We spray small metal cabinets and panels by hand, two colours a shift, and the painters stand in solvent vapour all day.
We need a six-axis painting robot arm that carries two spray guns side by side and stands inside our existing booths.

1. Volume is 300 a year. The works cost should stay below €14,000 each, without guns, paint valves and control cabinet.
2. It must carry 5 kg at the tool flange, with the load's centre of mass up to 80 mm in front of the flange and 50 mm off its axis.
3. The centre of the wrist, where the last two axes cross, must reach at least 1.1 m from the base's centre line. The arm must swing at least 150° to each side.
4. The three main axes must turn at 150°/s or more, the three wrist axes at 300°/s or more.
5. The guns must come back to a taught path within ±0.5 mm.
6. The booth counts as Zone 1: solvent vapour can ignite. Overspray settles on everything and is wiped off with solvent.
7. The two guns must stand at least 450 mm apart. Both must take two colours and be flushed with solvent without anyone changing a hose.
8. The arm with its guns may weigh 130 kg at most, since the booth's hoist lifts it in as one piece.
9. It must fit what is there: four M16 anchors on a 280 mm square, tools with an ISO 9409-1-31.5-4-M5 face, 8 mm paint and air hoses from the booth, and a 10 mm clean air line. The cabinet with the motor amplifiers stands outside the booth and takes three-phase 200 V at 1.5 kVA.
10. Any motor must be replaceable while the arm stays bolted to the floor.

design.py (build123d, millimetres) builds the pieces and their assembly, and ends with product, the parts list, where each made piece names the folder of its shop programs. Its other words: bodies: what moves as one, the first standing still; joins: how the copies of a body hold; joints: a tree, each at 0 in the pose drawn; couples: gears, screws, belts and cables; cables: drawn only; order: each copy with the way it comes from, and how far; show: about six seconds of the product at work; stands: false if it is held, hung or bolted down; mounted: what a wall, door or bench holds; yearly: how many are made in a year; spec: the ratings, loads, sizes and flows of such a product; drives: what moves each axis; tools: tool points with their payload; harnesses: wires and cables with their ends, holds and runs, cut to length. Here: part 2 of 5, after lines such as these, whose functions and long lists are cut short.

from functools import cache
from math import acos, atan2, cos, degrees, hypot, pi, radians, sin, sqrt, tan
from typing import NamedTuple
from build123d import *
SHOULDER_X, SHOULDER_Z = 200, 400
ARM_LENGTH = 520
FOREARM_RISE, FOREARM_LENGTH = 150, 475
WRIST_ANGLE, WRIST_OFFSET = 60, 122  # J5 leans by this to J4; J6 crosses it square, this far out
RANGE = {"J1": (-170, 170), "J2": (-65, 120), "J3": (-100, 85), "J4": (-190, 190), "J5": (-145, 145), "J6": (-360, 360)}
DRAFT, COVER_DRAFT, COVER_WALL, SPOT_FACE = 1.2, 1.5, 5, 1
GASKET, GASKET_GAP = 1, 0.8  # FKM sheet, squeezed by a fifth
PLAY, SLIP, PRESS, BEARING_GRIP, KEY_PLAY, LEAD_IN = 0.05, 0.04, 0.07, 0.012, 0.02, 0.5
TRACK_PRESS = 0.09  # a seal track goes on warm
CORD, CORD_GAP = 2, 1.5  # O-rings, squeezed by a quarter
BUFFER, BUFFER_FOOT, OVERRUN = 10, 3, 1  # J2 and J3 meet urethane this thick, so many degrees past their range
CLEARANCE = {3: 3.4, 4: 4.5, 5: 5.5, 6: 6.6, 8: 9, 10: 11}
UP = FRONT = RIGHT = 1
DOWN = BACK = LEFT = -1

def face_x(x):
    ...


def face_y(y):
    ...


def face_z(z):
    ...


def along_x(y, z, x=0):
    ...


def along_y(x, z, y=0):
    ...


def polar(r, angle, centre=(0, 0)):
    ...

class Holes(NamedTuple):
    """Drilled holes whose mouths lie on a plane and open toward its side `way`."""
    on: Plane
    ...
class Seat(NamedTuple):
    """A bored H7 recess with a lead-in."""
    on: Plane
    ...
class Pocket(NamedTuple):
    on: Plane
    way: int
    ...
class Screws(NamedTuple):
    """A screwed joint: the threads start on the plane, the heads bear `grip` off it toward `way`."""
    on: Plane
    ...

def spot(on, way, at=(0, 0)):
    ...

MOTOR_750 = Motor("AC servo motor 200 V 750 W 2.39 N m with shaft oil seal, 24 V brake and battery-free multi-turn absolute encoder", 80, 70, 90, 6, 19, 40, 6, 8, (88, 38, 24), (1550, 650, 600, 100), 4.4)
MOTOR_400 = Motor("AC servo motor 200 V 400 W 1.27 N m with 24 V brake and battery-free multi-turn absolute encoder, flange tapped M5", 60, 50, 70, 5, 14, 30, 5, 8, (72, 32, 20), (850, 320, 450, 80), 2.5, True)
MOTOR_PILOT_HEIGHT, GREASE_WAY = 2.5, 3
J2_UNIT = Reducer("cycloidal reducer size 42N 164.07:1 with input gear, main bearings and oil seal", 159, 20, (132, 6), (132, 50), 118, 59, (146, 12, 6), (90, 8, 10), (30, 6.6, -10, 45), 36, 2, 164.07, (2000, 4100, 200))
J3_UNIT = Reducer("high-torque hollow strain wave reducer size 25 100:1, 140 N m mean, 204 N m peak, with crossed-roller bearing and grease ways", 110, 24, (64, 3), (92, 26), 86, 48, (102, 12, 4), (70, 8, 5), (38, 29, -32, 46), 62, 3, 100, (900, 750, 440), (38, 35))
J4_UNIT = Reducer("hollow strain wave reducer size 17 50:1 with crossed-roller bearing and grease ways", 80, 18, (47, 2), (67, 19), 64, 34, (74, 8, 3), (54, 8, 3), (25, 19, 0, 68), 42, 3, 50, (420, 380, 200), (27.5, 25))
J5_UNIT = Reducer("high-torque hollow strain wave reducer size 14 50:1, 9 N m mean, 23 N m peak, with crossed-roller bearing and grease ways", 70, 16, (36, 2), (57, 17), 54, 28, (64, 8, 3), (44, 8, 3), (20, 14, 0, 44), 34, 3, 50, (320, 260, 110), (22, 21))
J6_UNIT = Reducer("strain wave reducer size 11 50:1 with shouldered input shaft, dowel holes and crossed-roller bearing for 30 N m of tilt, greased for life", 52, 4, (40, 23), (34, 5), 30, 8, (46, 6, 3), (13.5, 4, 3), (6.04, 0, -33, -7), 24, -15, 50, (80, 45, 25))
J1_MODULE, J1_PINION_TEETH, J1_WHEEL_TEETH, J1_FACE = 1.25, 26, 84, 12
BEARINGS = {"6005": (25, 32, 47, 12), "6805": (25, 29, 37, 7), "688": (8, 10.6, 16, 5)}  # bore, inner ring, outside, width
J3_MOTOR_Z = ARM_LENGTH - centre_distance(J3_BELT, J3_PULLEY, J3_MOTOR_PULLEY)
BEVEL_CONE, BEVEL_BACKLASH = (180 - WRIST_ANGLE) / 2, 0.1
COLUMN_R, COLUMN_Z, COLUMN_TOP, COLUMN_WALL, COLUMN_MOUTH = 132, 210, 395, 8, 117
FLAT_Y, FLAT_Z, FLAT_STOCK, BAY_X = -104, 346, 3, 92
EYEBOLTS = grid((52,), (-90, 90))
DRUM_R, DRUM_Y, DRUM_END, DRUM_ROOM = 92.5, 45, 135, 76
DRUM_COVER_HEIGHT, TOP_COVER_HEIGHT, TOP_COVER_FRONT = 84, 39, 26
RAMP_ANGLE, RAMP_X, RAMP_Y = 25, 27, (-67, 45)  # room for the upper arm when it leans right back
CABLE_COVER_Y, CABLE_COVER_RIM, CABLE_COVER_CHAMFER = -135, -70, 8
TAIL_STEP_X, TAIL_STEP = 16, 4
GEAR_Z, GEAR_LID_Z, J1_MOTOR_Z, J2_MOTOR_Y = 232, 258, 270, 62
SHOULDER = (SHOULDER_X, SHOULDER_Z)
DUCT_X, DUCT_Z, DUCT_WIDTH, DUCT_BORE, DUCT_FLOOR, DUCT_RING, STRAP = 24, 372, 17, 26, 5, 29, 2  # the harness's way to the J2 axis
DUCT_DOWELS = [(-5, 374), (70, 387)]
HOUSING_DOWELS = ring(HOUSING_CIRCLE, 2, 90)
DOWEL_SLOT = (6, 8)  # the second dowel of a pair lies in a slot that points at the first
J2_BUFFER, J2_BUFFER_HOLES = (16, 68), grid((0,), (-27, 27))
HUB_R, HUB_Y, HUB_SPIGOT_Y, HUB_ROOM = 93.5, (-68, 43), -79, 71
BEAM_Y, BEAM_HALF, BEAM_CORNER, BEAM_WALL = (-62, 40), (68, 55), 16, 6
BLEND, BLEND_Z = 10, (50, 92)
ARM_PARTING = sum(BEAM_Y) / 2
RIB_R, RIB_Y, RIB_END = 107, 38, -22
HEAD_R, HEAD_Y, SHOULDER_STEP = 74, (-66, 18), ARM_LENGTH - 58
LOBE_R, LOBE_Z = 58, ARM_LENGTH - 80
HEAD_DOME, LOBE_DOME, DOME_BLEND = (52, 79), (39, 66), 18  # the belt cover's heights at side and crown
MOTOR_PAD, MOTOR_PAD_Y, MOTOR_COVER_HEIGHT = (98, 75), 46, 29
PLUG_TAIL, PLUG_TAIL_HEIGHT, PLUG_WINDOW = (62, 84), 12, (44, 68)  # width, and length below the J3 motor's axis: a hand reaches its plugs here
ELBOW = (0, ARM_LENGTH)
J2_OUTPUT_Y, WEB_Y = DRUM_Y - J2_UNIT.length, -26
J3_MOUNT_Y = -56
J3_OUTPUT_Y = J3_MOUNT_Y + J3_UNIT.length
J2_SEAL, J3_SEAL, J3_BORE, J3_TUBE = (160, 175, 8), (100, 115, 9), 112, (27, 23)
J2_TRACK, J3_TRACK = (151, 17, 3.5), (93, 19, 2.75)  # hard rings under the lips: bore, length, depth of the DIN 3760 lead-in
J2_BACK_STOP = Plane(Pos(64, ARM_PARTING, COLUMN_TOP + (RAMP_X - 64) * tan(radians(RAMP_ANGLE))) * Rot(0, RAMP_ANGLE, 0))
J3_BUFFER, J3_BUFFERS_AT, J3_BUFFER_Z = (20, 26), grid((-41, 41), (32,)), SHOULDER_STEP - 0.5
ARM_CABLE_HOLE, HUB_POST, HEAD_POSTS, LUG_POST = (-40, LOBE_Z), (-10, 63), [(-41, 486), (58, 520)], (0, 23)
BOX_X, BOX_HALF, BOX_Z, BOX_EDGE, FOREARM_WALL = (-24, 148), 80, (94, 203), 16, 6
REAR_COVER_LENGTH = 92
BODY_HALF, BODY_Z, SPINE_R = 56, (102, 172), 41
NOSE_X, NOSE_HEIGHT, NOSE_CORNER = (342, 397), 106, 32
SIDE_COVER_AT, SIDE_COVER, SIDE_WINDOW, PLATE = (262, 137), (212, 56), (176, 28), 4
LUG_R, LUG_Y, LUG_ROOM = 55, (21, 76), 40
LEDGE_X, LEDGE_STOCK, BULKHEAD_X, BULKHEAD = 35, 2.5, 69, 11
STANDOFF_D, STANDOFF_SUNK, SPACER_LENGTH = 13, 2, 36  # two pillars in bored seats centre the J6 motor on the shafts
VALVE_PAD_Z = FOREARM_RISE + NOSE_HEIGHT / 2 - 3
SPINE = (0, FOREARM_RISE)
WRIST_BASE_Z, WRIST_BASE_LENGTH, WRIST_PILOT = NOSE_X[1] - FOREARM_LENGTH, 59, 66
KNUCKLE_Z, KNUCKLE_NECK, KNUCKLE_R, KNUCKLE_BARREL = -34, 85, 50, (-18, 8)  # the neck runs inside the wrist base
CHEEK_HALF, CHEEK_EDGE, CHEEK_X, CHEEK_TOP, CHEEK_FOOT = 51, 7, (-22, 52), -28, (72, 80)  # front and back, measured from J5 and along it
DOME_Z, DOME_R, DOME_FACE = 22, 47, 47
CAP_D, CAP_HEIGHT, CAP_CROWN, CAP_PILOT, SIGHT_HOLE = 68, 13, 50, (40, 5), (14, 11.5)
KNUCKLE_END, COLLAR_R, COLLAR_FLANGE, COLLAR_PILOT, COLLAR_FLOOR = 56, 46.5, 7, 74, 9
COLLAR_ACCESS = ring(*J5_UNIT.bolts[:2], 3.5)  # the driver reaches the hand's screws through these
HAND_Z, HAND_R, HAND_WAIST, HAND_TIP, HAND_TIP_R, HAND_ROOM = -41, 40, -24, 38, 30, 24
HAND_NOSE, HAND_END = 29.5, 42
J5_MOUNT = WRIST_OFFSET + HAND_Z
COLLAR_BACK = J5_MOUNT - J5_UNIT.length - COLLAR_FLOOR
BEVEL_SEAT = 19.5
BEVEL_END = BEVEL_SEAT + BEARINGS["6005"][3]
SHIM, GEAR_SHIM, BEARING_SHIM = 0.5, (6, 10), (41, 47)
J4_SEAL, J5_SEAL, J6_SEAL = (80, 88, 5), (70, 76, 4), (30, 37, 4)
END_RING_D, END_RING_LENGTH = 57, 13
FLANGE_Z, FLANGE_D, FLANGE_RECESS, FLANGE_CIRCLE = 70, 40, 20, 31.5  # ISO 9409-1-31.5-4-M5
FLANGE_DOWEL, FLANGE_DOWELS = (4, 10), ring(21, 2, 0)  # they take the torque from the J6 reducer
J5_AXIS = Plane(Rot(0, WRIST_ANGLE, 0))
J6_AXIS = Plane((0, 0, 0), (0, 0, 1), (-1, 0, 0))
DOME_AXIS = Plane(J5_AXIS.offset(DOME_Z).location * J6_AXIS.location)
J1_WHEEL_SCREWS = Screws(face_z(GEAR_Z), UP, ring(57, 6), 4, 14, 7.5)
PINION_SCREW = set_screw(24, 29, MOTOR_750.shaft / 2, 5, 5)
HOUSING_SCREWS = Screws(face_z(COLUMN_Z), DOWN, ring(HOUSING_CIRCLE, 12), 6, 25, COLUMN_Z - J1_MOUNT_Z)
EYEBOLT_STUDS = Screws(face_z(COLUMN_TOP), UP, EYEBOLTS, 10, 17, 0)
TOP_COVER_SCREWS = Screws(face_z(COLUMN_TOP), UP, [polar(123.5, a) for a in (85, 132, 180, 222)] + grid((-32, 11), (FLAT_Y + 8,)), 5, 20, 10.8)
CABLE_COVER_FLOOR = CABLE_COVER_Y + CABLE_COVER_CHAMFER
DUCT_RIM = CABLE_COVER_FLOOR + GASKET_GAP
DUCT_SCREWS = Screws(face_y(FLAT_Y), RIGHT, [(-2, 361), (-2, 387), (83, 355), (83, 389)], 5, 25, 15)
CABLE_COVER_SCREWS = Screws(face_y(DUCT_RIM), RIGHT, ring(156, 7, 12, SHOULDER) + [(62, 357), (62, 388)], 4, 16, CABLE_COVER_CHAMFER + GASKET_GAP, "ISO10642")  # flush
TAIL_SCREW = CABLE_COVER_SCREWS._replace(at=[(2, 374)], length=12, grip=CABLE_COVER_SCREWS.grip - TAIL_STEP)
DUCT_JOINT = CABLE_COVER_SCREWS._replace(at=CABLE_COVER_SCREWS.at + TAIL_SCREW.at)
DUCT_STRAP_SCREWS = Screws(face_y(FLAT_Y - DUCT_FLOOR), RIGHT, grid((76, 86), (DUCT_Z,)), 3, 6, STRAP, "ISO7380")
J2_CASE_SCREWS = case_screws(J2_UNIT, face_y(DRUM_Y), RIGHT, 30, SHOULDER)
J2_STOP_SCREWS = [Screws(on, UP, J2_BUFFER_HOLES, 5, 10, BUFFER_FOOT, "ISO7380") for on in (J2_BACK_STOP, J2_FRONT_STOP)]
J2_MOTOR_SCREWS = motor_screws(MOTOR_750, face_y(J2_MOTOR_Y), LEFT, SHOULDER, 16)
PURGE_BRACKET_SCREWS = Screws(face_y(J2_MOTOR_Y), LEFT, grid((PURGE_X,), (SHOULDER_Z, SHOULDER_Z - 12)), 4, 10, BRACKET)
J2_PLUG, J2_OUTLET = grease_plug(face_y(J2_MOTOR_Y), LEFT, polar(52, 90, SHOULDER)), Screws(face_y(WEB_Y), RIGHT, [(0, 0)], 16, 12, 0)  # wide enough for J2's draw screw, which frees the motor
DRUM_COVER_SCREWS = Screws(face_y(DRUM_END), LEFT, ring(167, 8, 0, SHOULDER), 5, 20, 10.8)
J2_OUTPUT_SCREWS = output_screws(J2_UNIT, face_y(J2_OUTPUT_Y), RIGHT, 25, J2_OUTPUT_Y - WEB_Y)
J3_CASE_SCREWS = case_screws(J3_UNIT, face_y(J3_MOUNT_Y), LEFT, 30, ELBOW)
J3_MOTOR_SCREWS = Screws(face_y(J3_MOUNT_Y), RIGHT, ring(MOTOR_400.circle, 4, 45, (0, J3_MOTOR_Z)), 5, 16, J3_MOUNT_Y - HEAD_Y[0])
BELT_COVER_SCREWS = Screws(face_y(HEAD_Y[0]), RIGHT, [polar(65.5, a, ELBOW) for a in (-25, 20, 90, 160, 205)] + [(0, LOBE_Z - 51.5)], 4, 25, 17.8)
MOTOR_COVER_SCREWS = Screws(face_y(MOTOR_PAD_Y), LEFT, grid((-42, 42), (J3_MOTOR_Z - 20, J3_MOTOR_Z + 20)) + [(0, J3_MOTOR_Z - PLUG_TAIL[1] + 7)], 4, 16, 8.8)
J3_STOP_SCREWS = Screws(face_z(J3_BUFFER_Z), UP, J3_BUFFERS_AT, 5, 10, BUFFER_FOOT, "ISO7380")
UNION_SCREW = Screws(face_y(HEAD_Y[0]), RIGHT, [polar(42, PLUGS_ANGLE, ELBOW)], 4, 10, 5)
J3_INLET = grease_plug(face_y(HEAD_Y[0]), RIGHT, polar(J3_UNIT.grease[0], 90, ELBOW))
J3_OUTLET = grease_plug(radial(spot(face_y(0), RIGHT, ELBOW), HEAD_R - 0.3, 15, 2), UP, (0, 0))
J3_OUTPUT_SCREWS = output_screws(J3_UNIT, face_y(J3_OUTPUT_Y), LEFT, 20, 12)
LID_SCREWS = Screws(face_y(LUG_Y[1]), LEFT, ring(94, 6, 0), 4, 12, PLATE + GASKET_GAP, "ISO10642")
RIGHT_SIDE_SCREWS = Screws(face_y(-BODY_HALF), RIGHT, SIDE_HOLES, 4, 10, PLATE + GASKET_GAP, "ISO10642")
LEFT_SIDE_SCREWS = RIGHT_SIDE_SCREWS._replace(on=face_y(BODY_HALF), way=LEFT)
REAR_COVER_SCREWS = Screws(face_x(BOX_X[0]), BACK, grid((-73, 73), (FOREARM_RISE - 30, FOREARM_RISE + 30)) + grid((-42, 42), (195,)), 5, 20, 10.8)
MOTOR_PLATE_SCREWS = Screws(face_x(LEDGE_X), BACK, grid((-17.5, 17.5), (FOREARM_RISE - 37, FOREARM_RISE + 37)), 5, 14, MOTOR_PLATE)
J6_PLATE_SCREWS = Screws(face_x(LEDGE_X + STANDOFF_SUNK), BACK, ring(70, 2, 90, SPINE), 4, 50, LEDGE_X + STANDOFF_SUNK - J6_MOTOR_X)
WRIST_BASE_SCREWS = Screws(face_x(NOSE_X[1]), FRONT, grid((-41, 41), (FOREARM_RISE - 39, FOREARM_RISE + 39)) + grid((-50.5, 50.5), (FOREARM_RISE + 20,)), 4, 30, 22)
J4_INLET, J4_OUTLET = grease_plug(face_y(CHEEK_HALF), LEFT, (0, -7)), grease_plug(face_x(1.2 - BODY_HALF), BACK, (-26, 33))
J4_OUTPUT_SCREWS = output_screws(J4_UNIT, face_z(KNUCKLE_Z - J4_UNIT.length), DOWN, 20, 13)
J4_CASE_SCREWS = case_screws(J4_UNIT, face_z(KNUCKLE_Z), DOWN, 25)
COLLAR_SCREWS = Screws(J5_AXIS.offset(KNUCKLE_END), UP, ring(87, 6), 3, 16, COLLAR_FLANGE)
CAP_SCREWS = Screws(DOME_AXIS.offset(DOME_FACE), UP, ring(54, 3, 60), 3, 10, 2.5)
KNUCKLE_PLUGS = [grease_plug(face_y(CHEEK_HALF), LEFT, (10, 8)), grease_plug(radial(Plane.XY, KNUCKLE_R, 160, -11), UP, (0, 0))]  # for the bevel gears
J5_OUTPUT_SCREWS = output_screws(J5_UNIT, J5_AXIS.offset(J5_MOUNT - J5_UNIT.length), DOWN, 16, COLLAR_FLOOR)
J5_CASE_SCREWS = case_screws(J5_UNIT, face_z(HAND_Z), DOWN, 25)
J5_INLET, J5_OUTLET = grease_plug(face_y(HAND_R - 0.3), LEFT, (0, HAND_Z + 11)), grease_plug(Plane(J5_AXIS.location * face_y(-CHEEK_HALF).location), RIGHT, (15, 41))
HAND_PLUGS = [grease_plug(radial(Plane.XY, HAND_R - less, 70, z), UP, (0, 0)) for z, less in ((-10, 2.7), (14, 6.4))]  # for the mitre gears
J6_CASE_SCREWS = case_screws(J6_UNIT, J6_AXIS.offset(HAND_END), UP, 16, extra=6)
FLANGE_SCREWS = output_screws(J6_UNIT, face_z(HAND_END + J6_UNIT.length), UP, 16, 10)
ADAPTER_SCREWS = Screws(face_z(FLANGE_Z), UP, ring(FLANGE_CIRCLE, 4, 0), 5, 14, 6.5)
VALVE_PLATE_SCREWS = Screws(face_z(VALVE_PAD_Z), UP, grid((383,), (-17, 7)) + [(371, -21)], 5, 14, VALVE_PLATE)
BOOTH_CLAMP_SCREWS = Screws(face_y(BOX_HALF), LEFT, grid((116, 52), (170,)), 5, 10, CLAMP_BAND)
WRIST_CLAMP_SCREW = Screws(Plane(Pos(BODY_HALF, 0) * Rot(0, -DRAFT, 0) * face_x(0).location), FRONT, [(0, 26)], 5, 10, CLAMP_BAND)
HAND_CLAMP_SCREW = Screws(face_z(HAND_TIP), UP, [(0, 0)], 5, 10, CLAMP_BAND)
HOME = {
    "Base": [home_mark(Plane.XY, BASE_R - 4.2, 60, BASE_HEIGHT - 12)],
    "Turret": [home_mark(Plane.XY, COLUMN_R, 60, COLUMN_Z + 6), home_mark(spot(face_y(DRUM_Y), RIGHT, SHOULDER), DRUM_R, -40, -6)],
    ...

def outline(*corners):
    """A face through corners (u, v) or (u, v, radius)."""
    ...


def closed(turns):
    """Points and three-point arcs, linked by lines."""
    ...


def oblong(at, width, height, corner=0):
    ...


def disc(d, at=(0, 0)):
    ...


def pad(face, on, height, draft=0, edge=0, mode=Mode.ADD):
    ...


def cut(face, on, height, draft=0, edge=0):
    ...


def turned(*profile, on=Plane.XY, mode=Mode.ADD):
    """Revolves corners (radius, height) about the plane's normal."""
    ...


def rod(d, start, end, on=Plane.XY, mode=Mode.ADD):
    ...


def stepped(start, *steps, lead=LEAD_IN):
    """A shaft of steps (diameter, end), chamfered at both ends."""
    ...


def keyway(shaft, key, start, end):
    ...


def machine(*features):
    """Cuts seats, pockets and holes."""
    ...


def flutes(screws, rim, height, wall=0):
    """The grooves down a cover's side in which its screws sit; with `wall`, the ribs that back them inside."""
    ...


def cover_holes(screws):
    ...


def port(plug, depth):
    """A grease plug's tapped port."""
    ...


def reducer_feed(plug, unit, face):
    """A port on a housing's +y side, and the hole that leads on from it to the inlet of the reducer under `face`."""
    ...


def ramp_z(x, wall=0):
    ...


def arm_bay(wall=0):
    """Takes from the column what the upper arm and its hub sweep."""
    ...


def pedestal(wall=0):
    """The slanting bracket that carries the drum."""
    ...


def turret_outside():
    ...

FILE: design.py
@cache
def turret_room():
    inner = COLUMN_R - COLUMN_WALL
    with BuildPart() as part:
        turned((0, COLUMN_Z - 8), (COLUMN_MOUTH, COLUMN_Z - 8), (COLUMN_MOUTH, COLUMN_Z + 20, 5), (inner, COLUMN_Z + 34, 5), (inner, COLUMN_TOP - 30, 5),
               (COLUMN_MOUTH - 1, COLUMN_TOP - 17, 5), (COLUMN_MOUTH - 1, COLUMN_TOP + 8), (0, COLUMN_TOP + 8))
        cut(outline((FLAT_Y + 16, FLAT_Z - 2, 5), (FLAT_Y + 16, 420), (-150, 420), (-150, FLAT_Z - 30)), face_x(-150), 300)
        cut(oblong((RAMP_X + 48, COLUMN_TOP + 10), 160, 40, 4), face_y(150), 300)
        arm_bay(COLUMN_WALL)
        add(pedestal(COLUMN_WALL))
        for p in EYEBOLTS:
            cut(disc(22, p), face_z(COLUMN_TOP), -29, 3)
        for p in J2_BUFFER_HOLES:
            cut(disc(16, p), J2_BACK_STOP, -15, 5)
        turned((0, J2_MOTOR_Y + 2), (DRUM_ROOM, J2_MOTOR_Y + 2, 4), (DRUM_ROOM, DRUM_END + 5), (0, DRUM_END + 5), on=along_y(*SHOULDER))
    return part.part


J2_FLOOR_Y = DRUM_Y + J2_UNIT.pilot[1] + 0.5
TURRET_UNDER_CUTS = [
    HOUSING_SCREWS.tapped(), Holes(face_z(COLUMN_Z), DOWN, HOUSING_DOWELS[:1], 6, 9, kind="ream"), Pocket(face_z(COLUMN_Z), DOWN, HOUSING_DOWELS[1], *DOWEL_SLOT, 2.5, 9)]
TURRET_RIGHT_CUTS = [
    Seat(face_y(DRUM_Y), RIGHT, J2_UNIT.pilot[0], J2_FLOOR_Y - DRUM_Y, SHOULDER),
    Seat(face_y(J2_FLOOR_Y), RIGHT, MOTOR_750.pilot, J2_MOTOR_Y + 3 - J2_FLOOR_Y, SHOULDER, 0),  # the motor's pilot, true to the reducer's
    Pocket(face_y(J2_FLOOR_Y), RIGHT, (SHOULDER_X, SHOULDER_Z + 42), 18, 38, 6, 3),  # leads the grease from its plug to the gears
    Seat(face_y(FLAT_Y), RIGHT, DUCT_RING + 2 * CORD + 0.2, CORD_GAP, (DUCT_X, DUCT_Z), 0), Seat(face_y(FLAT_Y + CORD_GAP), RIGHT, DUCT_BORE, 17, (DUCT_X, DUCT_Z)),
    J2_CASE_SCREWS.tapped(), DUCT_SCREWS.tapped(), Holes(face_y(FLAT_Y), RIGHT, DUCT_DOWELS, 6, 11, kind="ream")]
TURRET_TOP_CUTS = [TOP_COVER_SCREWS.tapped(), EYEBOLT_STUDS.tapped()]
TURRET_HOLES = [*[s.tapped() for s in J2_STOP_SCREWS], *HOME["Turret"]]
TURRET_LEFT_CUTS = [
    Seat(face_y(J2_MOTOR_Y + 2), LEFT, 140, 2, SHOULDER, 0),
    *[s.tapped(J2_MOTOR_Y - J2_FLOOR_Y) for s in (J2_MOTOR_SCREWS, J2_PLUG, PURGE_BRACKET_SCREWS)], DRUM_COVER_SCREWS.tapped()]


def make_turret():
    with BuildPart() as part:
        add(turret_outside())
        add(turret_room(), mode=Mode.SUBTRACT)
        cut(oblong((0, FLAT_Z + 30), 2 * COLUMN_R, 60), face_y(FLAT_Y), FLAT_STOCK + 1)
        machine(*TURRET_UNDER_CUTS, *TURRET_RIGHT_CUTS, *TURRET_LEFT_CUTS, *TURRET_TOP_CUTS, *TURRET_HOLES)
        machine(Seat(face_y(J2_MOTOR_Y), LEFT, MOTOR_750.pilot, MOTOR_PILOT_HEIGHT, SHOULDER))  # the motor's lead-in
    return part.part


def top_cover_body(wall=0):
    r, front, flat = COLUMN_R - 0.5 - wall, TOP_COVER_FRONT - wall, FLAT_Y + wall
    height, lean = TOP_COVER_HEIGHT - wall, 1
    with BuildPart() as part:
        turned((0, 0), (r, 0), (r - lean, height, 13 - wall), (0, height))
        pad(outline((flat, 0), (150, 0), (150, height), (flat + lean, height, 9 - wall)), face_x(-150), 300, mode=Mode.INTERSECT)
        pad(outline((-150, 0), (front, 0), (front - lean, height, 9 - wall), (-150, height)), face_y(150), 300, mode=Mode.INTERSECT)
        rim = part.faces().filter_by(Plane.XY).sort_by(Axis.Z)[0]
        with BuildPart(mode=Mode.SUBTRACT) as ramp:
            edge, low = RAMP_X - 18 - wall, COLUMN_TOP + GASKET_GAP
            pad(outline((edge + 0.3, -1), (edge, ramp_z(edge, wall) - low), (-75, ramp_z(-75, wall) - low), (-75, 60), (90, 60), (90, -1)), face_y(100), 200)
            pad(outline((RAMP_Y[0] - wall, -1), (RAMP_Y[1] + wall, -1), (RAMP_Y[1] + wall + 4, 60), (RAMP_Y[0] - wall - 4, 60)), face_x(-85), 185, mode=Mode.INTERSECT)
        flutes(TOP_COVER_SCREWS, rim, TOP_COVER_HEIGHT, wall)
    return part.part


def cup(body):
    """A cover as cast: its body less the same body a wall further in."""
    with BuildPart() as part:
        add(body())
        add(body(COVER_WALL), mode=Mode.SUBTRACT)
    return part.part


@cache
def make_top_cover():
    with BuildPart() as part:
        add(cup(top_cover_body))
        machine(*cover_holes(TOP_COVER_SCREWS))
    return part.part


def centred(screws, centre):
    return screws._replace(at=[(u - centre[0], v - centre[1]) for u, v in screws.at])


DRUM_COVER_JOINT = centred(DRUM_COVER_SCREWS, SHOULDER)


def drum_cover_body(wall=0):
    r, height = DRUM_R - 1.6 - wall, DRUM_COVER_HEIGHT - wall
    with BuildPart() as part:
        turned((0, 0), (r, 0), (r - 2, height, 9 - wall), (0, height))
        flutes(DRUM_COVER_JOINT, disc(2 * r), DRUM_COVER_HEIGHT, wall)
    return part.part


@cache
def make_drum_cover():
    with BuildPart() as part:
        add(cup(drum_cover_body))
        machine(*cover_holes(DRUM_COVER_JOINT))
    return part.part


def duct_tail():
    return outline((-13, 352, 9), (80, 347), (150, 344), (150, 398), (-13, 397, 9))


DUCT_MOUTH = 142


@cache
def cable_duct_outside():
    with BuildPart() as part:
        turned((0, DUCT_RIM), (HUB_R, DUCT_RIM), (HUB_R - 1.1, CABLE_COVER_RIM), (0, CABLE_COVER_RIM), on=along_y(*SHOULDER))
        pad(duct_tail(), face_y(DUCT_RIM), DUCT_RIM - FLAT_Y, COVER_DRAFT)
        pad(oblong((BAY_X + 22, DUCT_Z), 40, 42, 3), face_y(FLAT_Y), -8, 3)  # the channel's floor between turret and ring
    return part.part


@cache
def cable_duct_room():
    r = DUCT_MOUTH / 2
    with BuildPart() as part:
        turned((0, DUCT_RIM), (r, DUCT_RIM), (r + 0.5, DUCT_RIM + 14), (83, DUCT_RIM + 14, 4), (85, CABLE_COVER_RIM), (0, CABLE_COVER_RIM), on=along_y(*SHOULDER))
    return part.part


DUCT_CHANNEL = Pocket(face_y(DUCT_RIM), RIGHT, (DUCT_X + 62, DUCT_Z), 124, DUCT_WIDTH, 6.5, FLAT_Y - DUCT_FLOOR - DUCT_RIM)
DUCT_LEFT_CUTS = [
    Seat(face_y(CABLE_COVER_RIM), LEFT, J2_SEAL[1], J2_SEAL[2], SHOULDER), DUCT_SCREWS.clear(),
    Holes(face_y(FLAT_Y), LEFT, DUCT_DOWELS[1:], 6, 10, kind="ream"), Pocket(face_y(FLAT_Y), LEFT, DUCT_DOWELS[0], *DOWEL_SLOT[::-1], 2.5, 10)]
DUCT_RIGHT_CUTS = [
    Seat(face_y(DUCT_RIM), RIGHT, DUCT_BORE, FLAT_Y - DUCT_RIM + 0.5, (DUCT_X, DUCT_Z), 0), DUCT_CHANNEL,
    Pocket(face_y(FLAT_Y - DUCT_FLOOR), RIGHT, (BAY_X + 23, DUCT_Z), 32, DUCT_WIDTH, 6.5, DUCT_FLOOR),  # room for the tie under the strap
    DUCT_SCREWS.sunk(FLAT_Y - DUCT_RIM - DUCT_SCREWS.grip), DUCT_JOINT.tapped(), DUCT_STRAP_SCREWS.tapped(DUCT_FLOOR)]


def make_cable_duct():
    """Dowelled to the turret, it carries the J2 seal; the harness is laid into its channel from outside."""
    with BuildPart() as part:
        add(cable_duct_outside())
        add(cable_duct_room(), mode=Mode.SUBTRACT)
        machine(*DUCT_LEFT_CUTS, *DUCT_RIGHT_CUTS)
    return part.part


def make_duct_gasket():
    way = disc(DUCT_MOUTH, SHOULDER) + oblong(DUCT_CHANNEL.at, DUCT_CHANNEL.width, DUCT_WIDTH) + disc(DUCT_BORE, (DUCT_X, DUCT_Z))
    return frame_gasket((disc(2 * HUB_R, SHOULDER) + duct_tail()).face(), way.face(), DUCT_JOINT)


@cache
def cable_cover_outside():
    with BuildPart() as part:
        turned((0, CABLE_COVER_Y), (HUB_R - 9, CABLE_COVER_Y), (HUB_R - 0.1, CABLE_COVER_FLOOR - 1.5), (HUB_R, CABLE_COVER_FLOOR), (0, CABLE_COVER_FLOOR), on=along_y(*SHOULDER))
        pad(duct_tail(), face_y(CABLE_COVER_FLOOR), CABLE_COVER_CHAMFER, 15)
        cut(oblong((TAIL_STEP_X - 25, DUCT_Z), 50, 70), face_y(CABLE_COVER_Y), -TAIL_STEP, 30)
    return part.part


def make_cable_cover():
    with BuildPart() as part:
        add(cable_cover_outside())
        machine(DUCT_JOINT.clear(), CABLE_COVER_SCREWS.countersunk(), TAIL_SCREW.countersunk())
    return part.part


# ================================================================ upper arm
def beam_section(z, wall=0, flare=0):
    crown = (ARM_PARTING - BEAM_Y[0]) * tan(radians(DRAFT))
    half = BEAM_HALF[0] + (BEAM_HALF[1] - BEAM_HALF[0]) * z / ARM_LENGTH - wall + flare
    side = [(half - crown, BEAM_Y[0] + wall, BEAM_CORNER - wall), (half, ARM_PARTING), (half - crown, BEAM_Y[1] - wall, BEAM_CORNER - wall)]
    return outline(*side, *[(-c[0], *c[1:]) for c in side[::-1]]).moved(Pos(0, 0, z))


def beam(wall=0):
    low, high = BLEND_Z
    with BuildPart() as part:
        loft([beam_section(z, wall) for z in ((0, SHOULDER_STEP - 5.5) if wall else (high, ARM_LENGTH))])
        if not wall:  # it blends into the hub
            loft([beam_section(high + (low - high) * share, flare=BLEND * share ** 2) for share in (1, 0.5, 0)])
    return part.part


def barrel(r, y0, y1, z=0, edge=0):
    """A round head of the upper arm, drafted both ways from the parting."""
    slope = tan(radians(1))
    turned((0, y0), (r - (ARM_PARTING - y0) * slope, y0), (r, ARM_PARTING), (r - (y1 - ARM_PARTING) * slope, y1, edge)[:3 if edge else 2], (0, y1), on=along_y(0, z))


@cache
def upper_arm_outside():
    with BuildPart() as part:
        add(beam())
        cut(outline((HEAD_Y[1], SHOULDER_STEP), (60, SHOULDER_STEP - 0.8), (60, 600), (HEAD_Y[1], 600)), face_x(-100), 200)
        barrel(HUB_R, *HUB_Y, edge=1.5)
        barrel(HEAD_R, *HEAD_Y, ARM_LENGTH, 3)
        barrel(LOBE_R + 1, HEAD_Y[0], ARM_PARTING + 4, LOBE_Z, 3)
        pad(oblong((0, J3_MOTOR_Z), MOTOR_PAD[0] + 1, MOTOR_PAD[1] + 1, 10), face_y(HEAD_Y[1]), HEAD_Y[1] - MOTOR_PAD_Y, 1)
        pad(oblong((0, J3_MOTOR_Z - PLUG_TAIL[1] / 2), PLUG_TAIL[0] + 1, PLUG_TAIL[1] + 1, 10), face_y(HEAD_Y[1]), HEAD_Y[1] - MOTOR_PAD_Y, 1)
        rib = closed([[polar(80, RIB_END)], [polar(RIB_R, RIB_END), polar(RIB_R, 15), polar(RIB_R, 58)], [polar(80, 58)]])  # its end is the J2 stop
        pad(rib, face_y(ARM_PARTING), ARM_PARTING - RIB_Y + 10, 1.5)
        pad(rib, face_y(ARM_PARTING), 10, 40)
    return part.part


@cache
def upper_arm_room():
    with BuildPart() as part:
        add(beam(BEAM_WALL))
        turned((0, WEB_Y - 2), (90, WEB_Y - 2, 5), (90, 60), (0, 60), on=along_y(0, 0), mode=Mode.SUBTRACT)
        cut(oblong((0, J3_MOTOR_Z + 5), 76, 100, 8), face_y(J3_MOUNT_Y + 2), 10)
        for x, y in J3_BUFFERS_AT:  # solid corners under the buffers
            cut(oblong((1.2 * x, y), 26, 30, 4), face_z(SHOULDER_STEP), -15)
        turned((0, HUB_SPIGOT_Y - 5), (HUB_ROOM, HUB_SPIGOT_Y - 5), (HUB_ROOM, HUB_Y[0] + 7, 3), (84, HUB_Y[0] + 12, 4), (84, WEB_Y - 2, 5), (0, WEB_Y - 2), on=along_y(0, 0))
        turned((0, J2_OUTPUT_Y + 3), (83, J2_OUTPUT_Y + 3, 5), (83, HUB_Y[1] + 5), (0, HUB_Y[1] + 5), on=along_y(0, 0))
    return part.part


ARM_SEATS = [
    Seat(face_y(J2_OUTPUT_Y + 3), LEFT, J2_UNIT.output, 3),
    Seat(face_y(HEAD_Y[1]), LEFT, J3_BORE, HEAD_Y[1] - J3_MOUNT_Y, ELBOW, 0),
    Seat(face_y(HEAD_Y[1]), LEFT, J3_SEAL[1], J3_SEAL[2] + 1, ELBOW),
    Seat(face_y(J3_MOUNT_Y), LEFT, J3_UNIT.pilot[0], 10.5, ELBOW), J2_OUTPUT_SCREWS.clear()]
ARM_LEFT_CUTS = [
    Seat(face_y(MOTOR_PAD_Y), LEFT, J3_SEAL[1] + 4.5, MOTOR_PAD_Y - HEAD_Y[1], ELBOW, 0),  # lets the seal pass the motor pad
    Pocket(face_y(MOTOR_PAD_Y), LEFT, (0, J3_MOTOR_Z - 0.2), 68, 65, 10.5, MOTOR_PAD_Y - J3_MOUNT_Y),
    Pocket(face_y(MOTOR_PAD_Y), LEFT, (0, J3_MOTOR_Z - PLUG_WINDOW[1] / 2), *PLUG_WINDOW, 10.5, MOTOR_PAD_Y - BEAM_Y[1] + BEAM_WALL + 1),
    Pocket(face_y(MOTOR_PAD_Y), LEFT, (0, J3_BUFFER_Z + 7), 2 * BEAM_HALF[1] + 10, 14, 6.5, MOTOR_PAD_Y - HEAD_Y[1] - 0.5),  # the buffers' seat
    MOTOR_COVER_SCREWS.tapped()]
ARM_RIGHT_CUTS = [
    Seat(face_y(WEB_Y - 2), RIGHT, 138, 2, lead=0), J2_OUTLET.tapped(J2_OUTPUT_Y - WEB_Y),
    Pocket(face_y(HEAD_Y[0]), RIGHT, (0, J3_MOTOR_Z), MOTOR_400.pilot + 0.2, MOTOR_400.pilot + 3, 25, 10.5),
    *[Pocket(face_y(HEAD_Y[0]), RIGHT, p, 5.5, 8, 2.7, 10.5) for p in J3_MOTOR_SCREWS.at],  # slots that tension the belt
    J3_CASE_SCREWS._replace(on=face_y(HEAD_Y[0]), way=RIGHT).tapped(10), J3_INLET.tapped(10),
    BELT_COVER_SCREWS._replace(at=BELT_COVER_SCREWS.at[:-1]).tapped(), BELT_COVER_SCREWS._replace(at=BELT_COVER_SCREWS.at[-1:]).tapped(12),
    Seat(face_y(HEAD_Y[0]), RIGHT, 18, 22, ARM_CABLE_HOLE),
    Screws(face_y(HEAD_Y[0]), RIGHT, HEAD_POSTS, 4, 6, 0).tapped(), UNION_SCREW.tapped()]
ARM_HOLES = [Screws(face_y(WEB_Y), RIGHT, [HUB_POST], 4, 6, 0).tapped(), J3_STOP_SCREWS.tapped(), port(J3_OUTLET, 20), *HOME["Upper arm"]]


def make_upper_arm():
    with BuildPart() as part:
        add(upper_arm_outside())
        r = (J2_TRACK[0] + TRACK_PRESS) / 2
        turned((0, HUB_SPIGOT_Y), (r - LEAD_IN, HUB_SPIGOT_Y), (r, HUB_SPIGOT_Y + LEAD_IN), (r, HUB_Y[0]), (0, HUB_Y[0]), on=along_y(0, 0))  # takes the seal track
        add(upper_arm_room(), mode=Mode.SUBTRACT)
        machine(*ARM_LEFT_CUTS, *ARM_SEATS, *ARM_RIGHT_CUTS, *ARM_HOLES)
    return part.part


def seal_track(d, inside, length, lead):
    r, bore_r = d / 2, inside / 2
    with BuildPart() as part:
        turned((bore_r + LEAD_IN, 0), (r, 0), (r, length - 1.8 * lead), (r - lead, length), (bore_r, length), (bore_r, LEAD_IN))
    return part.part


def make_j2_track():
    return seal_track(J2_SEAL[0], *J2_TRACK)


def make_j3_track():
    return seal_track(J3_SEAL[0], *J3_TRACK)


BELT_COVER_JOINT = centred(BELT_COVER_SCREWS, ELBOW)


def dome(r, side, crown, blend):
    """A drafted drum that blends into a spherical top."""
    edge, rise = r - side * tan(radians(COVER_DRAFT)), crown - side
    sphere = (edge ** 2 + rise ** 2) / (2 * rise)
    with BuildPart() as part:
        revolve(Plane.XZ * closed([[(0, 0)], [(r, 0)], [(edge, side), polar(sphere, 75, (0, crown - sphere)), (0, crown)]]), Axis.Z)
        fillet(part.edges().filter_by(GeomType.CIRCLE).filter_by(lambda e: abs(e.radius - edge) < 0.01), blend)
    return part.part


def belt_cover_body(wall=0):
    lobe_at = (0, LOBE_Z - ARM_LENGTH)
    with BuildPart() as part:
        for centre, r, (side, crown) in (((0, 0), HEAD_R - 1, HEAD_DOME), (lobe_at, LOBE_R, LOBE_DOME)):
            with Locations(centre):
                add(dome(r - wall, side - wall / 3, crown - wall, DOME_BLEND - wall), rotation=(0, 0, 90))
        flutes(BELT_COVER_JOINT._replace(at=BELT_COVER_JOINT.at[:-1]), disc(2 * HEAD_R), HEAD_DOME[1], wall)
        flutes(BELT_COVER_JOINT._replace(at=BELT_COVER_JOINT.at[-1:]), disc(2 * LOBE_R, lobe_at), LOBE_DOME[1], wall)
    return part.part


@cache
def make_belt_cover():
    with BuildPart() as part:
        add(cup(belt_cover_body))
        machine(*cover_holes(BELT_COVER_JOINT))
    return part.part


MOTOR_COVER_JOINT = centred(MOTOR_COVER_SCREWS, (0, J3_MOTOR_Z))

def motor_cover_body(wall=0):
    with BuildPart() as part:
        pad(oblong((0, 0), MOTOR_PAD[0] - 2 * wall, MOTOR_PAD[1] - 2 * wall, 12 - wall), Plane.XY, MOTOR_COVER_HEIGHT - wall, 3, 9 - wall)
        tail = (0, -PLUG_TAIL[1] / 2)
        pad(oblong(tail, PLUG_TAIL[0] - 2 * wall, PLUG_TAIL[1] - 2 * wall, 12 - wall), Plane.XY, PLUG_TAIL_HEIGHT - wall, 3, 2)
        flutes(MOTOR_COVER_JOINT._replace(at=MOTOR_COVER_JOINT.at[:-1]), oblong((0, 0), *MOTOR_PAD), MOTOR_COVER_HEIGHT, wall)
        flutes(MOTOR_COVER_JOINT._replace(at=MOTOR_COVER_JOINT.at[-1:]), oblong(tail, *PLUG_TAIL), PLUG_TAIL_HEIGHT, wall)
    return part.part


@cache
def make_motor_cover():
    with BuildPart() as part:
        add(cup(motor_cover_body))
        machine(*cover_holes(MOTOR_COVER_JOINT))
    return part.part


# ================================================================ forearm
def both_sides(face, half, edge=0, mode=Mode.ADD):
    """A side outline drawn out to the left and the right of the parting."""
    with BuildPart() as part:
        for way in (RIGHT, LEFT):
            pad(face, face_y(0), way * half, 1, edge)
    add(part.part, mode=mode)


def motor_box(wall=0):
    low, high, front = BOX_Z[0] + wall, BOX_Z[1] - wall, BOX_X[1] - wall
    both_sides(outline((-70, low), (front - 38 + wall / 2, low, 24 - wall), (front, 138 + wall / 2, 24 - wall), (front, high, 24 - wall), (-70, high)), BOX_HALF - wall, BOX_EDGE - wall)


def stop_face(side, along):
    """A point of the lug's face that lies flat on the front (1) or rear (-1) buffer at the end of J3's range."""
    angle = RANGE["J3"][side > 0] + side * OVERRUN
    return polar(along, angle + 90 - 90 * side, polar(ARM_LENGTH - J3_BUFFER_Z - BUFFER, angle - 90))


@cache
def forearm_outside(stock=0):
    """`stock` is the machining allowance on the rear face."""
    with BuildPart() as part:
        motor_box()
        split(bisect_by=face_x(BOX_X[0] - stock))
        both_sides(oblong((245, sum(BODY_Z) / 2), 270, BODY_Z[1] - BODY_Z[0], 8), BODY_HALF - 1, 4)
        both_sides(oblong(SIDE_COVER_AT, SIDE_COVER[0] + 2, SIDE_COVER[1] + 2, 7), BODY_HALF)
        rod(2 * SPINE_R, BOX_X[1] - 20, NOSE_X[0] + 20, along_x(*SPINE))
        with BuildPart() as nose:
            top = [(BODY_HALF - 1.5, NOSE_HEIGHT / 2 - 0.5, NOSE_CORNER), (0, NOSE_HEIGHT / 2 + 0.5), (1.5 - BODY_HALF, NOSE_HEIGHT / 2 - 0.5, NOSE_CORNER)]
            pad(outline(*top, *[(-c[0], -c[1], *c[2:]) for c in top]), along_x(*SPINE, NOSE_X[1]), -130)
            both_sides(outline((NOSE_X[0] + 30, 92), (440, 92), (440, 210), (NOSE_X[0] + 5, 210), (NOSE_X[0] - 22, 168), (NOSE_X[0] - 22, 108)), 70, mode=Mode.INTERSECT)
        neck = outline(stop_face(FRONT, 10), stop_face(FRONT, 116), (-11, 112), (-14, 90), (*stop_face(BACK, 56), 6), stop_face(BACK, 10))
        for face in (disc(2 * LUG_R + 2), neck):
            pad(face, face_y(LUG_Y[0]), LUG_Y[0] - LUG_Y[1] + 4, 1, 2)
        turned((0, LUG_Y[0] + 5), (LUG_R - 2, LUG_Y[0] + 5), (LUG_R - 3, LUG_Y[1]), (0, LUG_Y[1]), on=along_y(0, 0))
    return part.part


@cache
def forearm_room():
    with BuildPart() as part:
        motor_box(FOREARM_WALL)
        split(bisect_by=face_x(BOX_X[0] - 8))
        pad(oblong((0, sum(BODY_Z) / 2), 2 * BODY_HALF - 22, BODY_Z[1] - BODY_Z[0] - 14, 6), face_x(100), 265)
        rod(2 * (SPINE_R - FOREARM_WALL), 100, 372, along_x(*SPINE))
        rod(WRIST_PILOT - 4, 370, NOSE_X[1] + 8, along_x(*SPINE))
        pad(oblong(SIDE_COVER_AT, *SIDE_WINDOW, 10), face_y(BODY_HALF + 5), 2 * BODY_HALF + 10)
        for p in REAR_COVER_SCREWS.at:
            turned((0, -10), (8, -10), (8, 18), (0, 28), on=along_x(*p, BOX_X[0]), mode=Mode.SUBTRACT)
        for p in BOOTH_CLAMP_SCREWS.at:
            cut(disc(15, p), BOOTH_CLAMP_SCREWS.on, 15, 3)
        rough, front = LEDGE_X - LEDGE_STOCK, BULKHEAD_X + BULKHEAD
        ledge = [(rough, 60), (rough, 26), (LEDGE_X + 15, 26, 3), (LEDGE_X + 20, 44, 4), (BULKHEAD_X, 44, 4)]
        bridge = [(front, 60), *ledge, *[(c[0], -c[1], *c[2:]) for c in ledge[::-1]], (front, -60)]
        cut(outline(*bridge), spot(face_y(24), RIGHT, SPINE), 48)
        turned((0, front - 3), (17.5, front - 3), (21, front + 1), (0, front + 1), on=along_x(*SPINE))  # leads the outer shaft's bearing in
        rod(2 * LUG_ROOM, J3_OUTPUT_Y + 14, LUG_Y[1] + 5, along_y(0, 0))
        pad(oblong((19, 46), 42, 34, 8), face_z(10), 105)
    return part.part


FOREARM_REAR_CUTS = [
    Seat(face_x(BULKHEAD_X), BACK, BEARINGS["6805"][2], BULKHEAD, SPINE, 0),  # the bearing slides in it, and draws out forward with the wrist
    Pocket(face_x(LEDGE_X - LEDGE_STOCK), BACK, SPINE, 70, 91, 10.5, LEDGE_STOCK),  # the wrist motors' seat
    REAR_COVER_SCREWS.tapped()]
STANDOFF_SEATS = [Seat(face_x(LEDGE_X), BACK, STANDOFF_D, STANDOFF_SUNK, p) for p in J6_PLATE_SCREWS.at]
FOREARM_FRONT_CUTS = [Seat(face_x(NOSE_X[1]), FRONT, WRIST_PILOT, 8, SPINE), WRIST_BASE_SCREWS.tapped()]
FOREARM_LEFT_CUTS = [
    Pocket(face_y(J3_OUTPUT_Y + 14), LEFT, (0, 0), 2 * LUG_ROOM - 0.6, 2 * LUG_ROOM - 0.6, LUG_ROOM - 0.3, 2),
    LID_SCREWS.tapped(), LEFT_SIDE_SCREWS.tapped(), BOOTH_CLAMP_SCREWS.tapped()]
FOREARM_RIGHT_CUTS = [
    Seat(face_y(J3_OUTPUT_Y - 3), RIGHT, J3_UNIT.output, 3), Seat(face_y(J3_OUTPUT_Y), RIGHT, 28, 15),
    J3_OUTPUT_SCREWS.clear(), Screws(face_y(J3_OUTPUT_Y), RIGHT, [LUG_POST], 4, 6, 0).tapped(12), RIGHT_SIDE_SCREWS.tapped()]
FOREARM_HOLES = [MOTOR_PLATE_SCREWS.tapped(), J6_PLATE_SCREWS.tapped(), VALVE_PLATE_SCREWS.tapped(), *HOME["Forearm"]]


def make_forearm():
    with BuildPart() as part:
        add(forearm_outside())
        r, tip = (J3_TRACK[0] + TRACK_PRESS) / 2, J3_OUTPUT_Y - 3
        turned((0, tip), (r - LEAD_IN, tip), (r, tip + LEAD_IN), (r, LUG_Y[0]), (0, LUG_Y[0]), on=along_y(0, 0))  # takes the seal track
        add(forearm_room(), mode=Mode.SUBTRACT)
        cut(oblong((sum(NOSE_X) / 2, 0), 120, 120), face_z(VALVE_PAD_Z), 5)
        machine(*FOREARM_REAR_CUTS, *STANDOFF_SEATS, *FOREARM_FRONT_CUTS, *FOREARM_LEFT_CUTS, *FOREARM_RIGHT_CUTS, *FOREARM_HOLES)
    return part.part


REAR_COVER_JOINT = centred(REAR_COVER_SCREWS, SPINE)


def rear_cover_body(wall=0):
    middle, high, length = sum(BOX_Z) / 2 - FOREARM_RISE, BOX_Z[1] - BOX_Z[0] - 2, REAR_COVER_LENGTH - wall
    with BuildPart() as part:
        pad(oblong((0, middle), 2 * (BOX_HALF - wall), high - 2 * wall, BOX_EDGE + 2 - wall), Plane.XY, length, 2.5, 12 - wall)
        cut(outline((23 - wall / 2, length + 1), (54 - wall / 2, length - 42), (70, length + 1)), face_x(-100), 200)
        flutes(REAR_COVER_JOINT, oblong((0, middle), 2 * BOX_HALF, high), REAR_COVER_LENGTH, wall * 0.8)
    return part.part


@cache
def make_rear_cover():
    with BuildPart() as part:
        add(cup(rear_cover_body))
        machine(*cover_holes(REAR_COVER_JOINT))
    return part.part


# ================================================================ wrist
WRIST_BASE_JOINT = centred(WRIST_BASE_SCREWS, SPINE).at_z(0)
WRIST_BASE_HOLES = [port(J4_OUTLET, 26), WRIST_CLAMP_SCREW.tapped()] + HOME["Wrist base"]
KNUCKLE_HOLES = [*[port(p, 34) for p in KNUCKLE_PLUGS], port(J5_OUTLET, 28), *reducer_feed(J4_INLET, J4_UNIT, KNUCKLE_Z), COLLAR_SCREWS.tapped(), *HOME["Knuckle"]]
HAND_HOLES = [port(p, 16) for p in HAND_PLUGS] + reducer_feed(J5_INLET, J5_UNIT, HAND_Z) + HOME["Hand"]
J4_MOUNT = KNUCKLE_Z - WRIST_BASE_Z
J4_FLOOR = J4_MOUNT - J4_UNIT.length


@cache
def wrist_base_outside():
    rim = oblong((0, 0), 2 * BODY_HALF, NOSE_HEIGHT, NOSE_CORNER)
    with BuildPart() as part:
        pad(rim, Plane.XY, WRIST_BASE_LENGTH, DRAFT, 3)
        flutes(WRIST_BASE_JOINT, rim, WRIST_BASE_LENGTH)
    return part.part


WRIST_BASE_CUTS = [
    Seat(face_z(WRIST_BASE_LENGTH), UP, J4_SEAL[1] + 5, WRIST_BASE_LENGTH - J4_MOUNT + 1), Seat(face_z(J4_MOUNT - 1), UP, J4_SEAL[1], J4_SEAL[2] + 0.5),
    Seat(face_z(J4_MOUNT - J4_SEAL[2] - 1.5), UP, J4_UNIT.d + 4, J4_UNIT.length - J4_SEAL[2] - 4.5, lead=0),
    Seat(face_z(J4_FLOOR + 3), UP, J4_UNIT.output, 3), Seat(face_z(J4_FLOOR), UP, 30, J4_FLOOR + 4),
    J4_OUTPUT_SCREWS.at_z(J4_FLOOR, DOWN).clear()]


def make_wrist_base():
    with BuildPart() as part:
        add(wrist_base_outside())
        r = (WRIST_PILOT - SLIP) / 2
        turned((0, -3), (r - LEAD_IN, -3), (r, LEAD_IN - 3), (r, 0), (0, 0))
        machine(*WRIST_BASE_CUTS, WRIST_BASE_JOINT.clear(), WRIST_BASE_JOINT.sunk(SPOT_FACE), *WRIST_BASE_HOLES)
    return part.part


def cheek():
    """The knuckle's side outline: square to J5, and cut back to pass the wrist base."""
    (front, back), rear = CHEEK_X, KNUCKLE_BARREL[0] + 1
    s, c = sin(radians(WRIST_ANGLE)), cos(radians(WRIST_ANGLE))
    corners = [(front, CHEEK_TOP), (front, CHEEK_FOOT[0]), (back, CHEEK_FOOT[1]), (back, (rear + back * s) / c), ((CHEEK_TOP * c - rear) / s, CHEEK_TOP)]
    return outline(*[(x * c + z * s, z * c - x * s, CHEEK_EDGE + 2) for x, z in corners])


@cache
def knuckle_outside():
    """The housing between J4 and J5: a box with flat cheeks, a barrel toward the forearm and a dome in front."""
    (shoulder, end), foot = KNUCKLE_BARREL, -CHEEK_X[0] - 10
    with BuildPart() as part:
        both_sides(cheek(), CHEEK_HALF, CHEEK_EDGE)
        arch = outline((-CHEEK_HALF - 1, 120), (-CHEEK_HALF - 1, CHEEK_TOP + 1, 36), (CHEEK_HALF + 1, CHEEK_TOP + 1, 36), (CHEEK_HALF + 1, 120))
        pad(arch, Plane(J5_AXIS.location * face_x(-60).location), 120, mode=Mode.INTERSECT)
        turned((0, KNUCKLE_Z), (KNUCKLE_NECK / 2, KNUCKLE_Z), (KNUCKLE_NECK / 2, shoulder), (KNUCKLE_R, shoulder), (KNUCKLE_R, end, 14), (0, end + 5))
        turned((0, foot), (DOME_R, foot), (DOME_R, DOME_FACE - 13, 22), (CAP_D / 2 + 0.5, DOME_FACE), (0, DOME_FACE), on=DOME_AXIS)
    return part.part


SHIM_SEAT, SPACER_ROOM = BEVEL_SEAT - SHIM, BEVEL_END + 2.5
KNUCKLE_J4_CUTS = [Seat(face_z(KNUCKLE_Z), DOWN, 47, -KNUCKLE_Z - SHIM_SEAT), Seat(face_z(-SHIM_SEAT), DOWN, 42, SHIM_SEAT, lead=0), J4_CASE_SCREWS.tapped()]
KNUCKLE_J5_CUTS = [
    Seat(J5_AXIS.offset(CHEEK_FOOT[1]), UP, 2 * COLLAR_R + 2, CHEEK_FOOT[1] - KNUCKLE_END, lead=0), Seat(J5_AXIS.offset(KNUCKLE_END), UP, COLLAR_PILOT, KNUCKLE_END - COLLAR_BACK + 2),
    Seat(J5_AXIS.offset(COLLAR_BACK - 2), UP, 60, COLLAR_BACK - 2 - SPACER_ROOM, lead=0), Seat(J5_AXIS.offset(SPACER_ROOM), UP, 47, SPACER_ROOM - SHIM_SEAT),
    Seat(J5_AXIS.offset(SHIM_SEAT), UP, 41, SHIM_SEAT - 1, lead=0)]
KNUCKLE_CAP_CUTS = [
    Seat(CAP_SCREWS.on, UP, CAP_PILOT[0] + 2.8 * CORD, CORD_GAP, lead=0), Seat(CAP_SCREWS.on.offset(-CORD_GAP), UP, *CAP_PILOT),
    Holes(CAP_SCREWS.on.offset(-CORD_GAP - CAP_PILOT[1]), UP, [(-SIGHT_HOLE[1], 0)], SIGHT_HOLE[0], 22), CAP_SCREWS.tapped()]


def make_knuckle():
    with BuildPart() as part:
        add(knuckle_outside())
        chamfer(part.faces().sort_by(Axis.Z)[0].edges(), LEAD_IN)
        machine(*KNUCKLE_J4_CUTS, *KNUCKLE_J5_CUTS, *KNUCKLE_CAP_CUTS, *KNUCKLE_HOLES)
    return part.part


CAP_SINKS, CAP_HOLES = CAP_SCREWS.at_z(0).sunk(CAP_HEIGHT - CAP_SCREWS.grip), CAP_SCREWS.at_z(0).clear()


def make_knuckle_cap():
    """Closes the sight hole, through which the bevels' contact marks are read as they are shimmed."""
    r, pilot, depth = CAP_D / 2, (CAP_PILOT[0] - SLIP) / 2, CAP_PILOT[1]
    with BuildPart() as part:
        with BuildSketch(Plane.XZ):
            with BuildLine():
                Polyline((6, CAP_HEIGHT), (0, CAP_HEIGHT), (0, -depth), (pilot - LEAD_IN, -depth), (pilot, LEAD_IN - depth), (pilot, 0), (r, 0), (r, 1.5))
                RadiusArc((6, CAP_HEIGHT), (r, 1.5), CAP_CROWN)
            make_face()
        revolve(axis=Axis.Z)
        machine(CAP_SINKS, CAP_HOLES)
    return part.part


@cache
def hand_outside():
    """The housing between J5 and J6: a round-ended cylinder, with the flange's boss square out of its side."""
    with BuildPart() as part:
        turned((0, HAND_Z), (HAND_R, HAND_Z), (HAND_R - 0.5, HAND_WAIST, 100), (HAND_TIP_R, HAND_TIP, 20), (0, HAND_TIP))
        turned((0, 0), (HAND_NOSE + 1, 0), (HAND_NOSE, HAND_END), (0, HAND_END), on=J6_AXIS)
    return part.part


@cache
def hand_room():
    with BuildPart() as part:
        turned((0, HAND_WAIST), (HAND_ROOM, HAND_WAIST + 1, 6), (HAND_ROOM, HAND_TIP - 16, 8), (0, HAND_TIP - 15))
    return part.part


HAND_J5_CUTS = [Seat(face_z(HAND_Z), DOWN, J5_UNIT.pilot[0], 2.5), Seat(face_z(HAND_Z + 2.5), DOWN, 30, HAND_WAIST - HAND_Z), J5_CASE_SCREWS.tapped()]
HAND_J6_CUTS = [Seat(J6_AXIS.offset(HAND_END), UP, J6_UNIT.pilot[0], 31), J6_CASE_SCREWS.tapped()]


def make_hand():
    with BuildPart() as part:
        add(hand_outside())
        add(hand_room(), mode=Mode.SUBTRACT)
        machine(*HAND_J5_CUTS, *HAND_J6_CUTS, HAND_CLAMP_SCREW.tapped(), *HAND_HOLES)
    return part.part


COLLAR_STEP = J5_MOUNT - J5_UNIT.flange - 4
COLLAR_HOLES = [
    COLLAR_SCREWS.at_z(KNUCKLE_END).clear(), Holes(face_z(COLLAR_BACK), DOWN, J5_OUTPUT_SCREWS.at, CLEARANCE[3], COLLAR_FLOOR),
    Holes(face_z(COLLAR_BACK), DOWN, COLLAR_ACCESS, 6, COLLAR_STEP - COLLAR_BACK + 0.5, kind="counterbore")]


def make_wrist_collar():
    """Carries the J5 reducer's output, sunk between the knuckle's cheeks; z as on the J5 axis."""
    pilot, floor, flange, top = (COLLAR_PILOT - SLIP) / 2, COLLAR_BACK + COLLAR_FLOOR, KNUCKLE_END + COLLAR_FLANGE, J5_MOUNT - 1
    seal, seat = J5_SEAL[1] / 2, J5_UNIT.output / 2
    with BuildPart() as part:
        turned((12, COLLAR_BACK), (pilot - LEAD_IN, COLLAR_BACK), (pilot, COLLAR_BACK + LEAD_IN), (pilot, KNUCKLE_END), (COLLAR_R, KNUCKLE_END), (COLLAR_R, flange), (HAND_R, flange), (HAND_R, top),
               (seal + LEAD_IN, top), (seal, top - LEAD_IN), (seal, top - 4.5), (seal - 2, top - 4.5), (seal - 2, COLLAR_STEP), (seat + 1, COLLAR_STEP), (seat + 1, floor + 4), (seat, floor + 3),
               (seat, floor), (12, floor))
        machine(*COLLAR_HOLES, *HOME["Wrist collar"])
    return part.part


END_RING_TOP = HAND_END + 0.5 + END_RING_LENGTH
END_RING_HOLES = [Holes(face_z(END_RING_TOP), UP, J6_CASE_SCREWS.at, CLEARANCE[3], 10), J6_CASE_SCREWS.at_z(HAND_END).sunk(3.5)]


def make_end_ring():
    """Clamps the J6 reducer and holds its seal."""
    r, low, seat, seal = END_RING_D / 2, HAND_END + 0.5, HAND_END + J6_UNIT.flange, J6_SEAL[1] / 2
    with BuildPart() as part:
        turned((J6_UNIT.d / 2 + 0.1, low), (r, low), (r, END_RING_TOP - 1), (r - 1, END_RING_TOP), (seal + LEAD_IN, END_RING_TOP), (seal, END_RING_TOP - LEAD_IN),
               (seal, END_RING_TOP - 4.5), (seal - 1, END_RING_TOP - 4.5), (seal - 1, seat), (J6_UNIT.d / 2 + 0.1, seat))
        machine(*END_RING_HOLES, *HOME["End ring"])
    return part.part


FLANGE_PIN = [polar(FLANGE_CIRCLE / 2, 45)]
FLANGE_FOOT = HAND_END + J6_UNIT.length
FLANGE_HOLES = [
    ADAPTER_SCREWS.tapped(), Holes(face_z(FLANGE_Z), UP, FLANGE_PIN, 5, 6, kind="ream"),
    Holes(face_z(FLANGE_FOOT + FLANGE_SCREWS.grip), UP, FLANGE_SCREWS.at, CLEARANCE[3], FLANGE_SCREWS.grip)]


def dowel_holes(z, way):
    return Holes(face_z(z), way, FLANGE_DOWELS, FLANGE_DOWEL[0], FLANGE_DOWEL[1] / 2 + 1, kind="ream")


def make_tool_flange():
    with BuildPart() as part:
        stepped(FLANGE_FOOT - 2, (6, FLANGE_FOOT), (J6_SEAL[0], END_RING_TOP + 1), (FLANGE_D - 0.02, FLANGE_Z))
        machine(Seat(face_z(FLANGE_Z), UP, FLANGE_RECESS, FLANGE_Z - FLANGE_FOOT - FLANGE_SCREWS.grip), *FLANGE_HOLES, dowel_holes(FLANGE_FOOT, DOWN), *HOME["Tool flange"])
    return part.part


# ================================================================ gears, pulleys and shafts
def half_tooth(module, teeth, r, backlash):
    """Half the angle that a 20 degree involute tooth takes at radius r."""
    pitch, pressure = module * teeth / 2, radians(20)
    angle = acos(min(1, pitch * cos(pressure) / r))
    return degrees((pi * module / 2 - backlash) / (2 * pitch) + tan(pressure) - pressure - tan(angle) + angle)


SPUR_BACKLASH = 0.06


def spur(module, teeth):
    radii = [module * (teeth / 2 + h) for h in (-1.25, -0.1, 1)]
    flank = [(r, half_tooth(module, teeth, r, SPUR_BACKLASH)) for r in radii]
    return closed([[polar(r, 360 * k / teeth + side * a) for r, a in flank[::-side]] for k in range(teeth) for side in (-1, 1)])


WHEEL_BORE = 48
WHEEL_HOLES = [Holes(face_z(J1_FACE), UP, J1_WHEEL_SCREWS.at, CLEARANCE[4], J1_FACE)]


def make_centre_gear():
    with BuildPart() as part:
        pad(spur(J1_MODULE, J1_WHEEL_TEETH), Plane.XY, J1_FACE)
        machine(Seat(Plane.XY, DOWN, WHEEL_BORE, J1_FACE), Seat(face_z(J1_FACE), UP, 88, J1_FACE - J1_WHEEL_SCREWS.grip), *WHEEL_HOLES)
    return part.part


PINION_HUB, PINION_LENGTH = 29, 32


def make_pinion():
    with BuildPart() as part:
        pad(spur(J1_MODULE, J1_PINION_TEETH), Plane.XY, J1_FACE + 2)
        rod(PINION_HUB, J1_FACE + 2, PINION_LENGTH)
        machine(Seat(face_z(PINION_LENGTH), UP, MOTOR_750.shaft, PINION_LENGTH), PINION_SCREW.tapped(7))
        keyway(MOTOR_750.shaft, MOTOR_750.key, 0, PINION_LENGTH)
    return part.part


def cone_distance(gear):
    return gear.module * gear.teeth / 2 / sin(radians(gear.cone))


def on_cone(gear, height, across=0, share=1):
    """A point over the pitch cone, at a share of the way from the apex to the heel."""
    c, s, far = cos(radians(gear.cone)), sin(radians(gear.cone)), cone_distance(gear)
    return Vector(far * s + height * c, across, height * s - far * c) * share


def bevel_gap(gear, share=1):
    """One tooth gap across the cone: stub involute flanks (Tredgold) and a round root."""
    teeth = gear.teeth / cos(radians(gear.cone))
    pitch = gear.module * teeth / 2
    flank = [polar(r, 180 / teeth - half_tooth(gear.module, teeth, r, BEVEL_BACKLASH)) for r in (pitch + h * gear.module for h in (0.95, 0.1, -0.7))]
    left, right = ([on_cone(gear, u - pitch, side * v, share) for u, v in flank[::side]] for side in (1, -1))
    root = [left[-1], on_cone(gear, flank[-1][0] - pitch - 0.82 * flank[-1][1], 0, share), right[0]]
    return [Edge.make_three_point_arc(*points) for points in (left, root, right)]


def bevel_rim(gear):
    """The blank from the toe's root over the tips to the heel's root, as (radius, z)."""
    toe = 1 - gear.face / cone_distance(gear)
    points = [on_cone(gear, h * gear.module, 0, share) for h, share in ((-1.3, toe), (0.8, toe), (0.8, 1), (-1.3, 1))]
    return [(p.X, p.Z) for p in points]
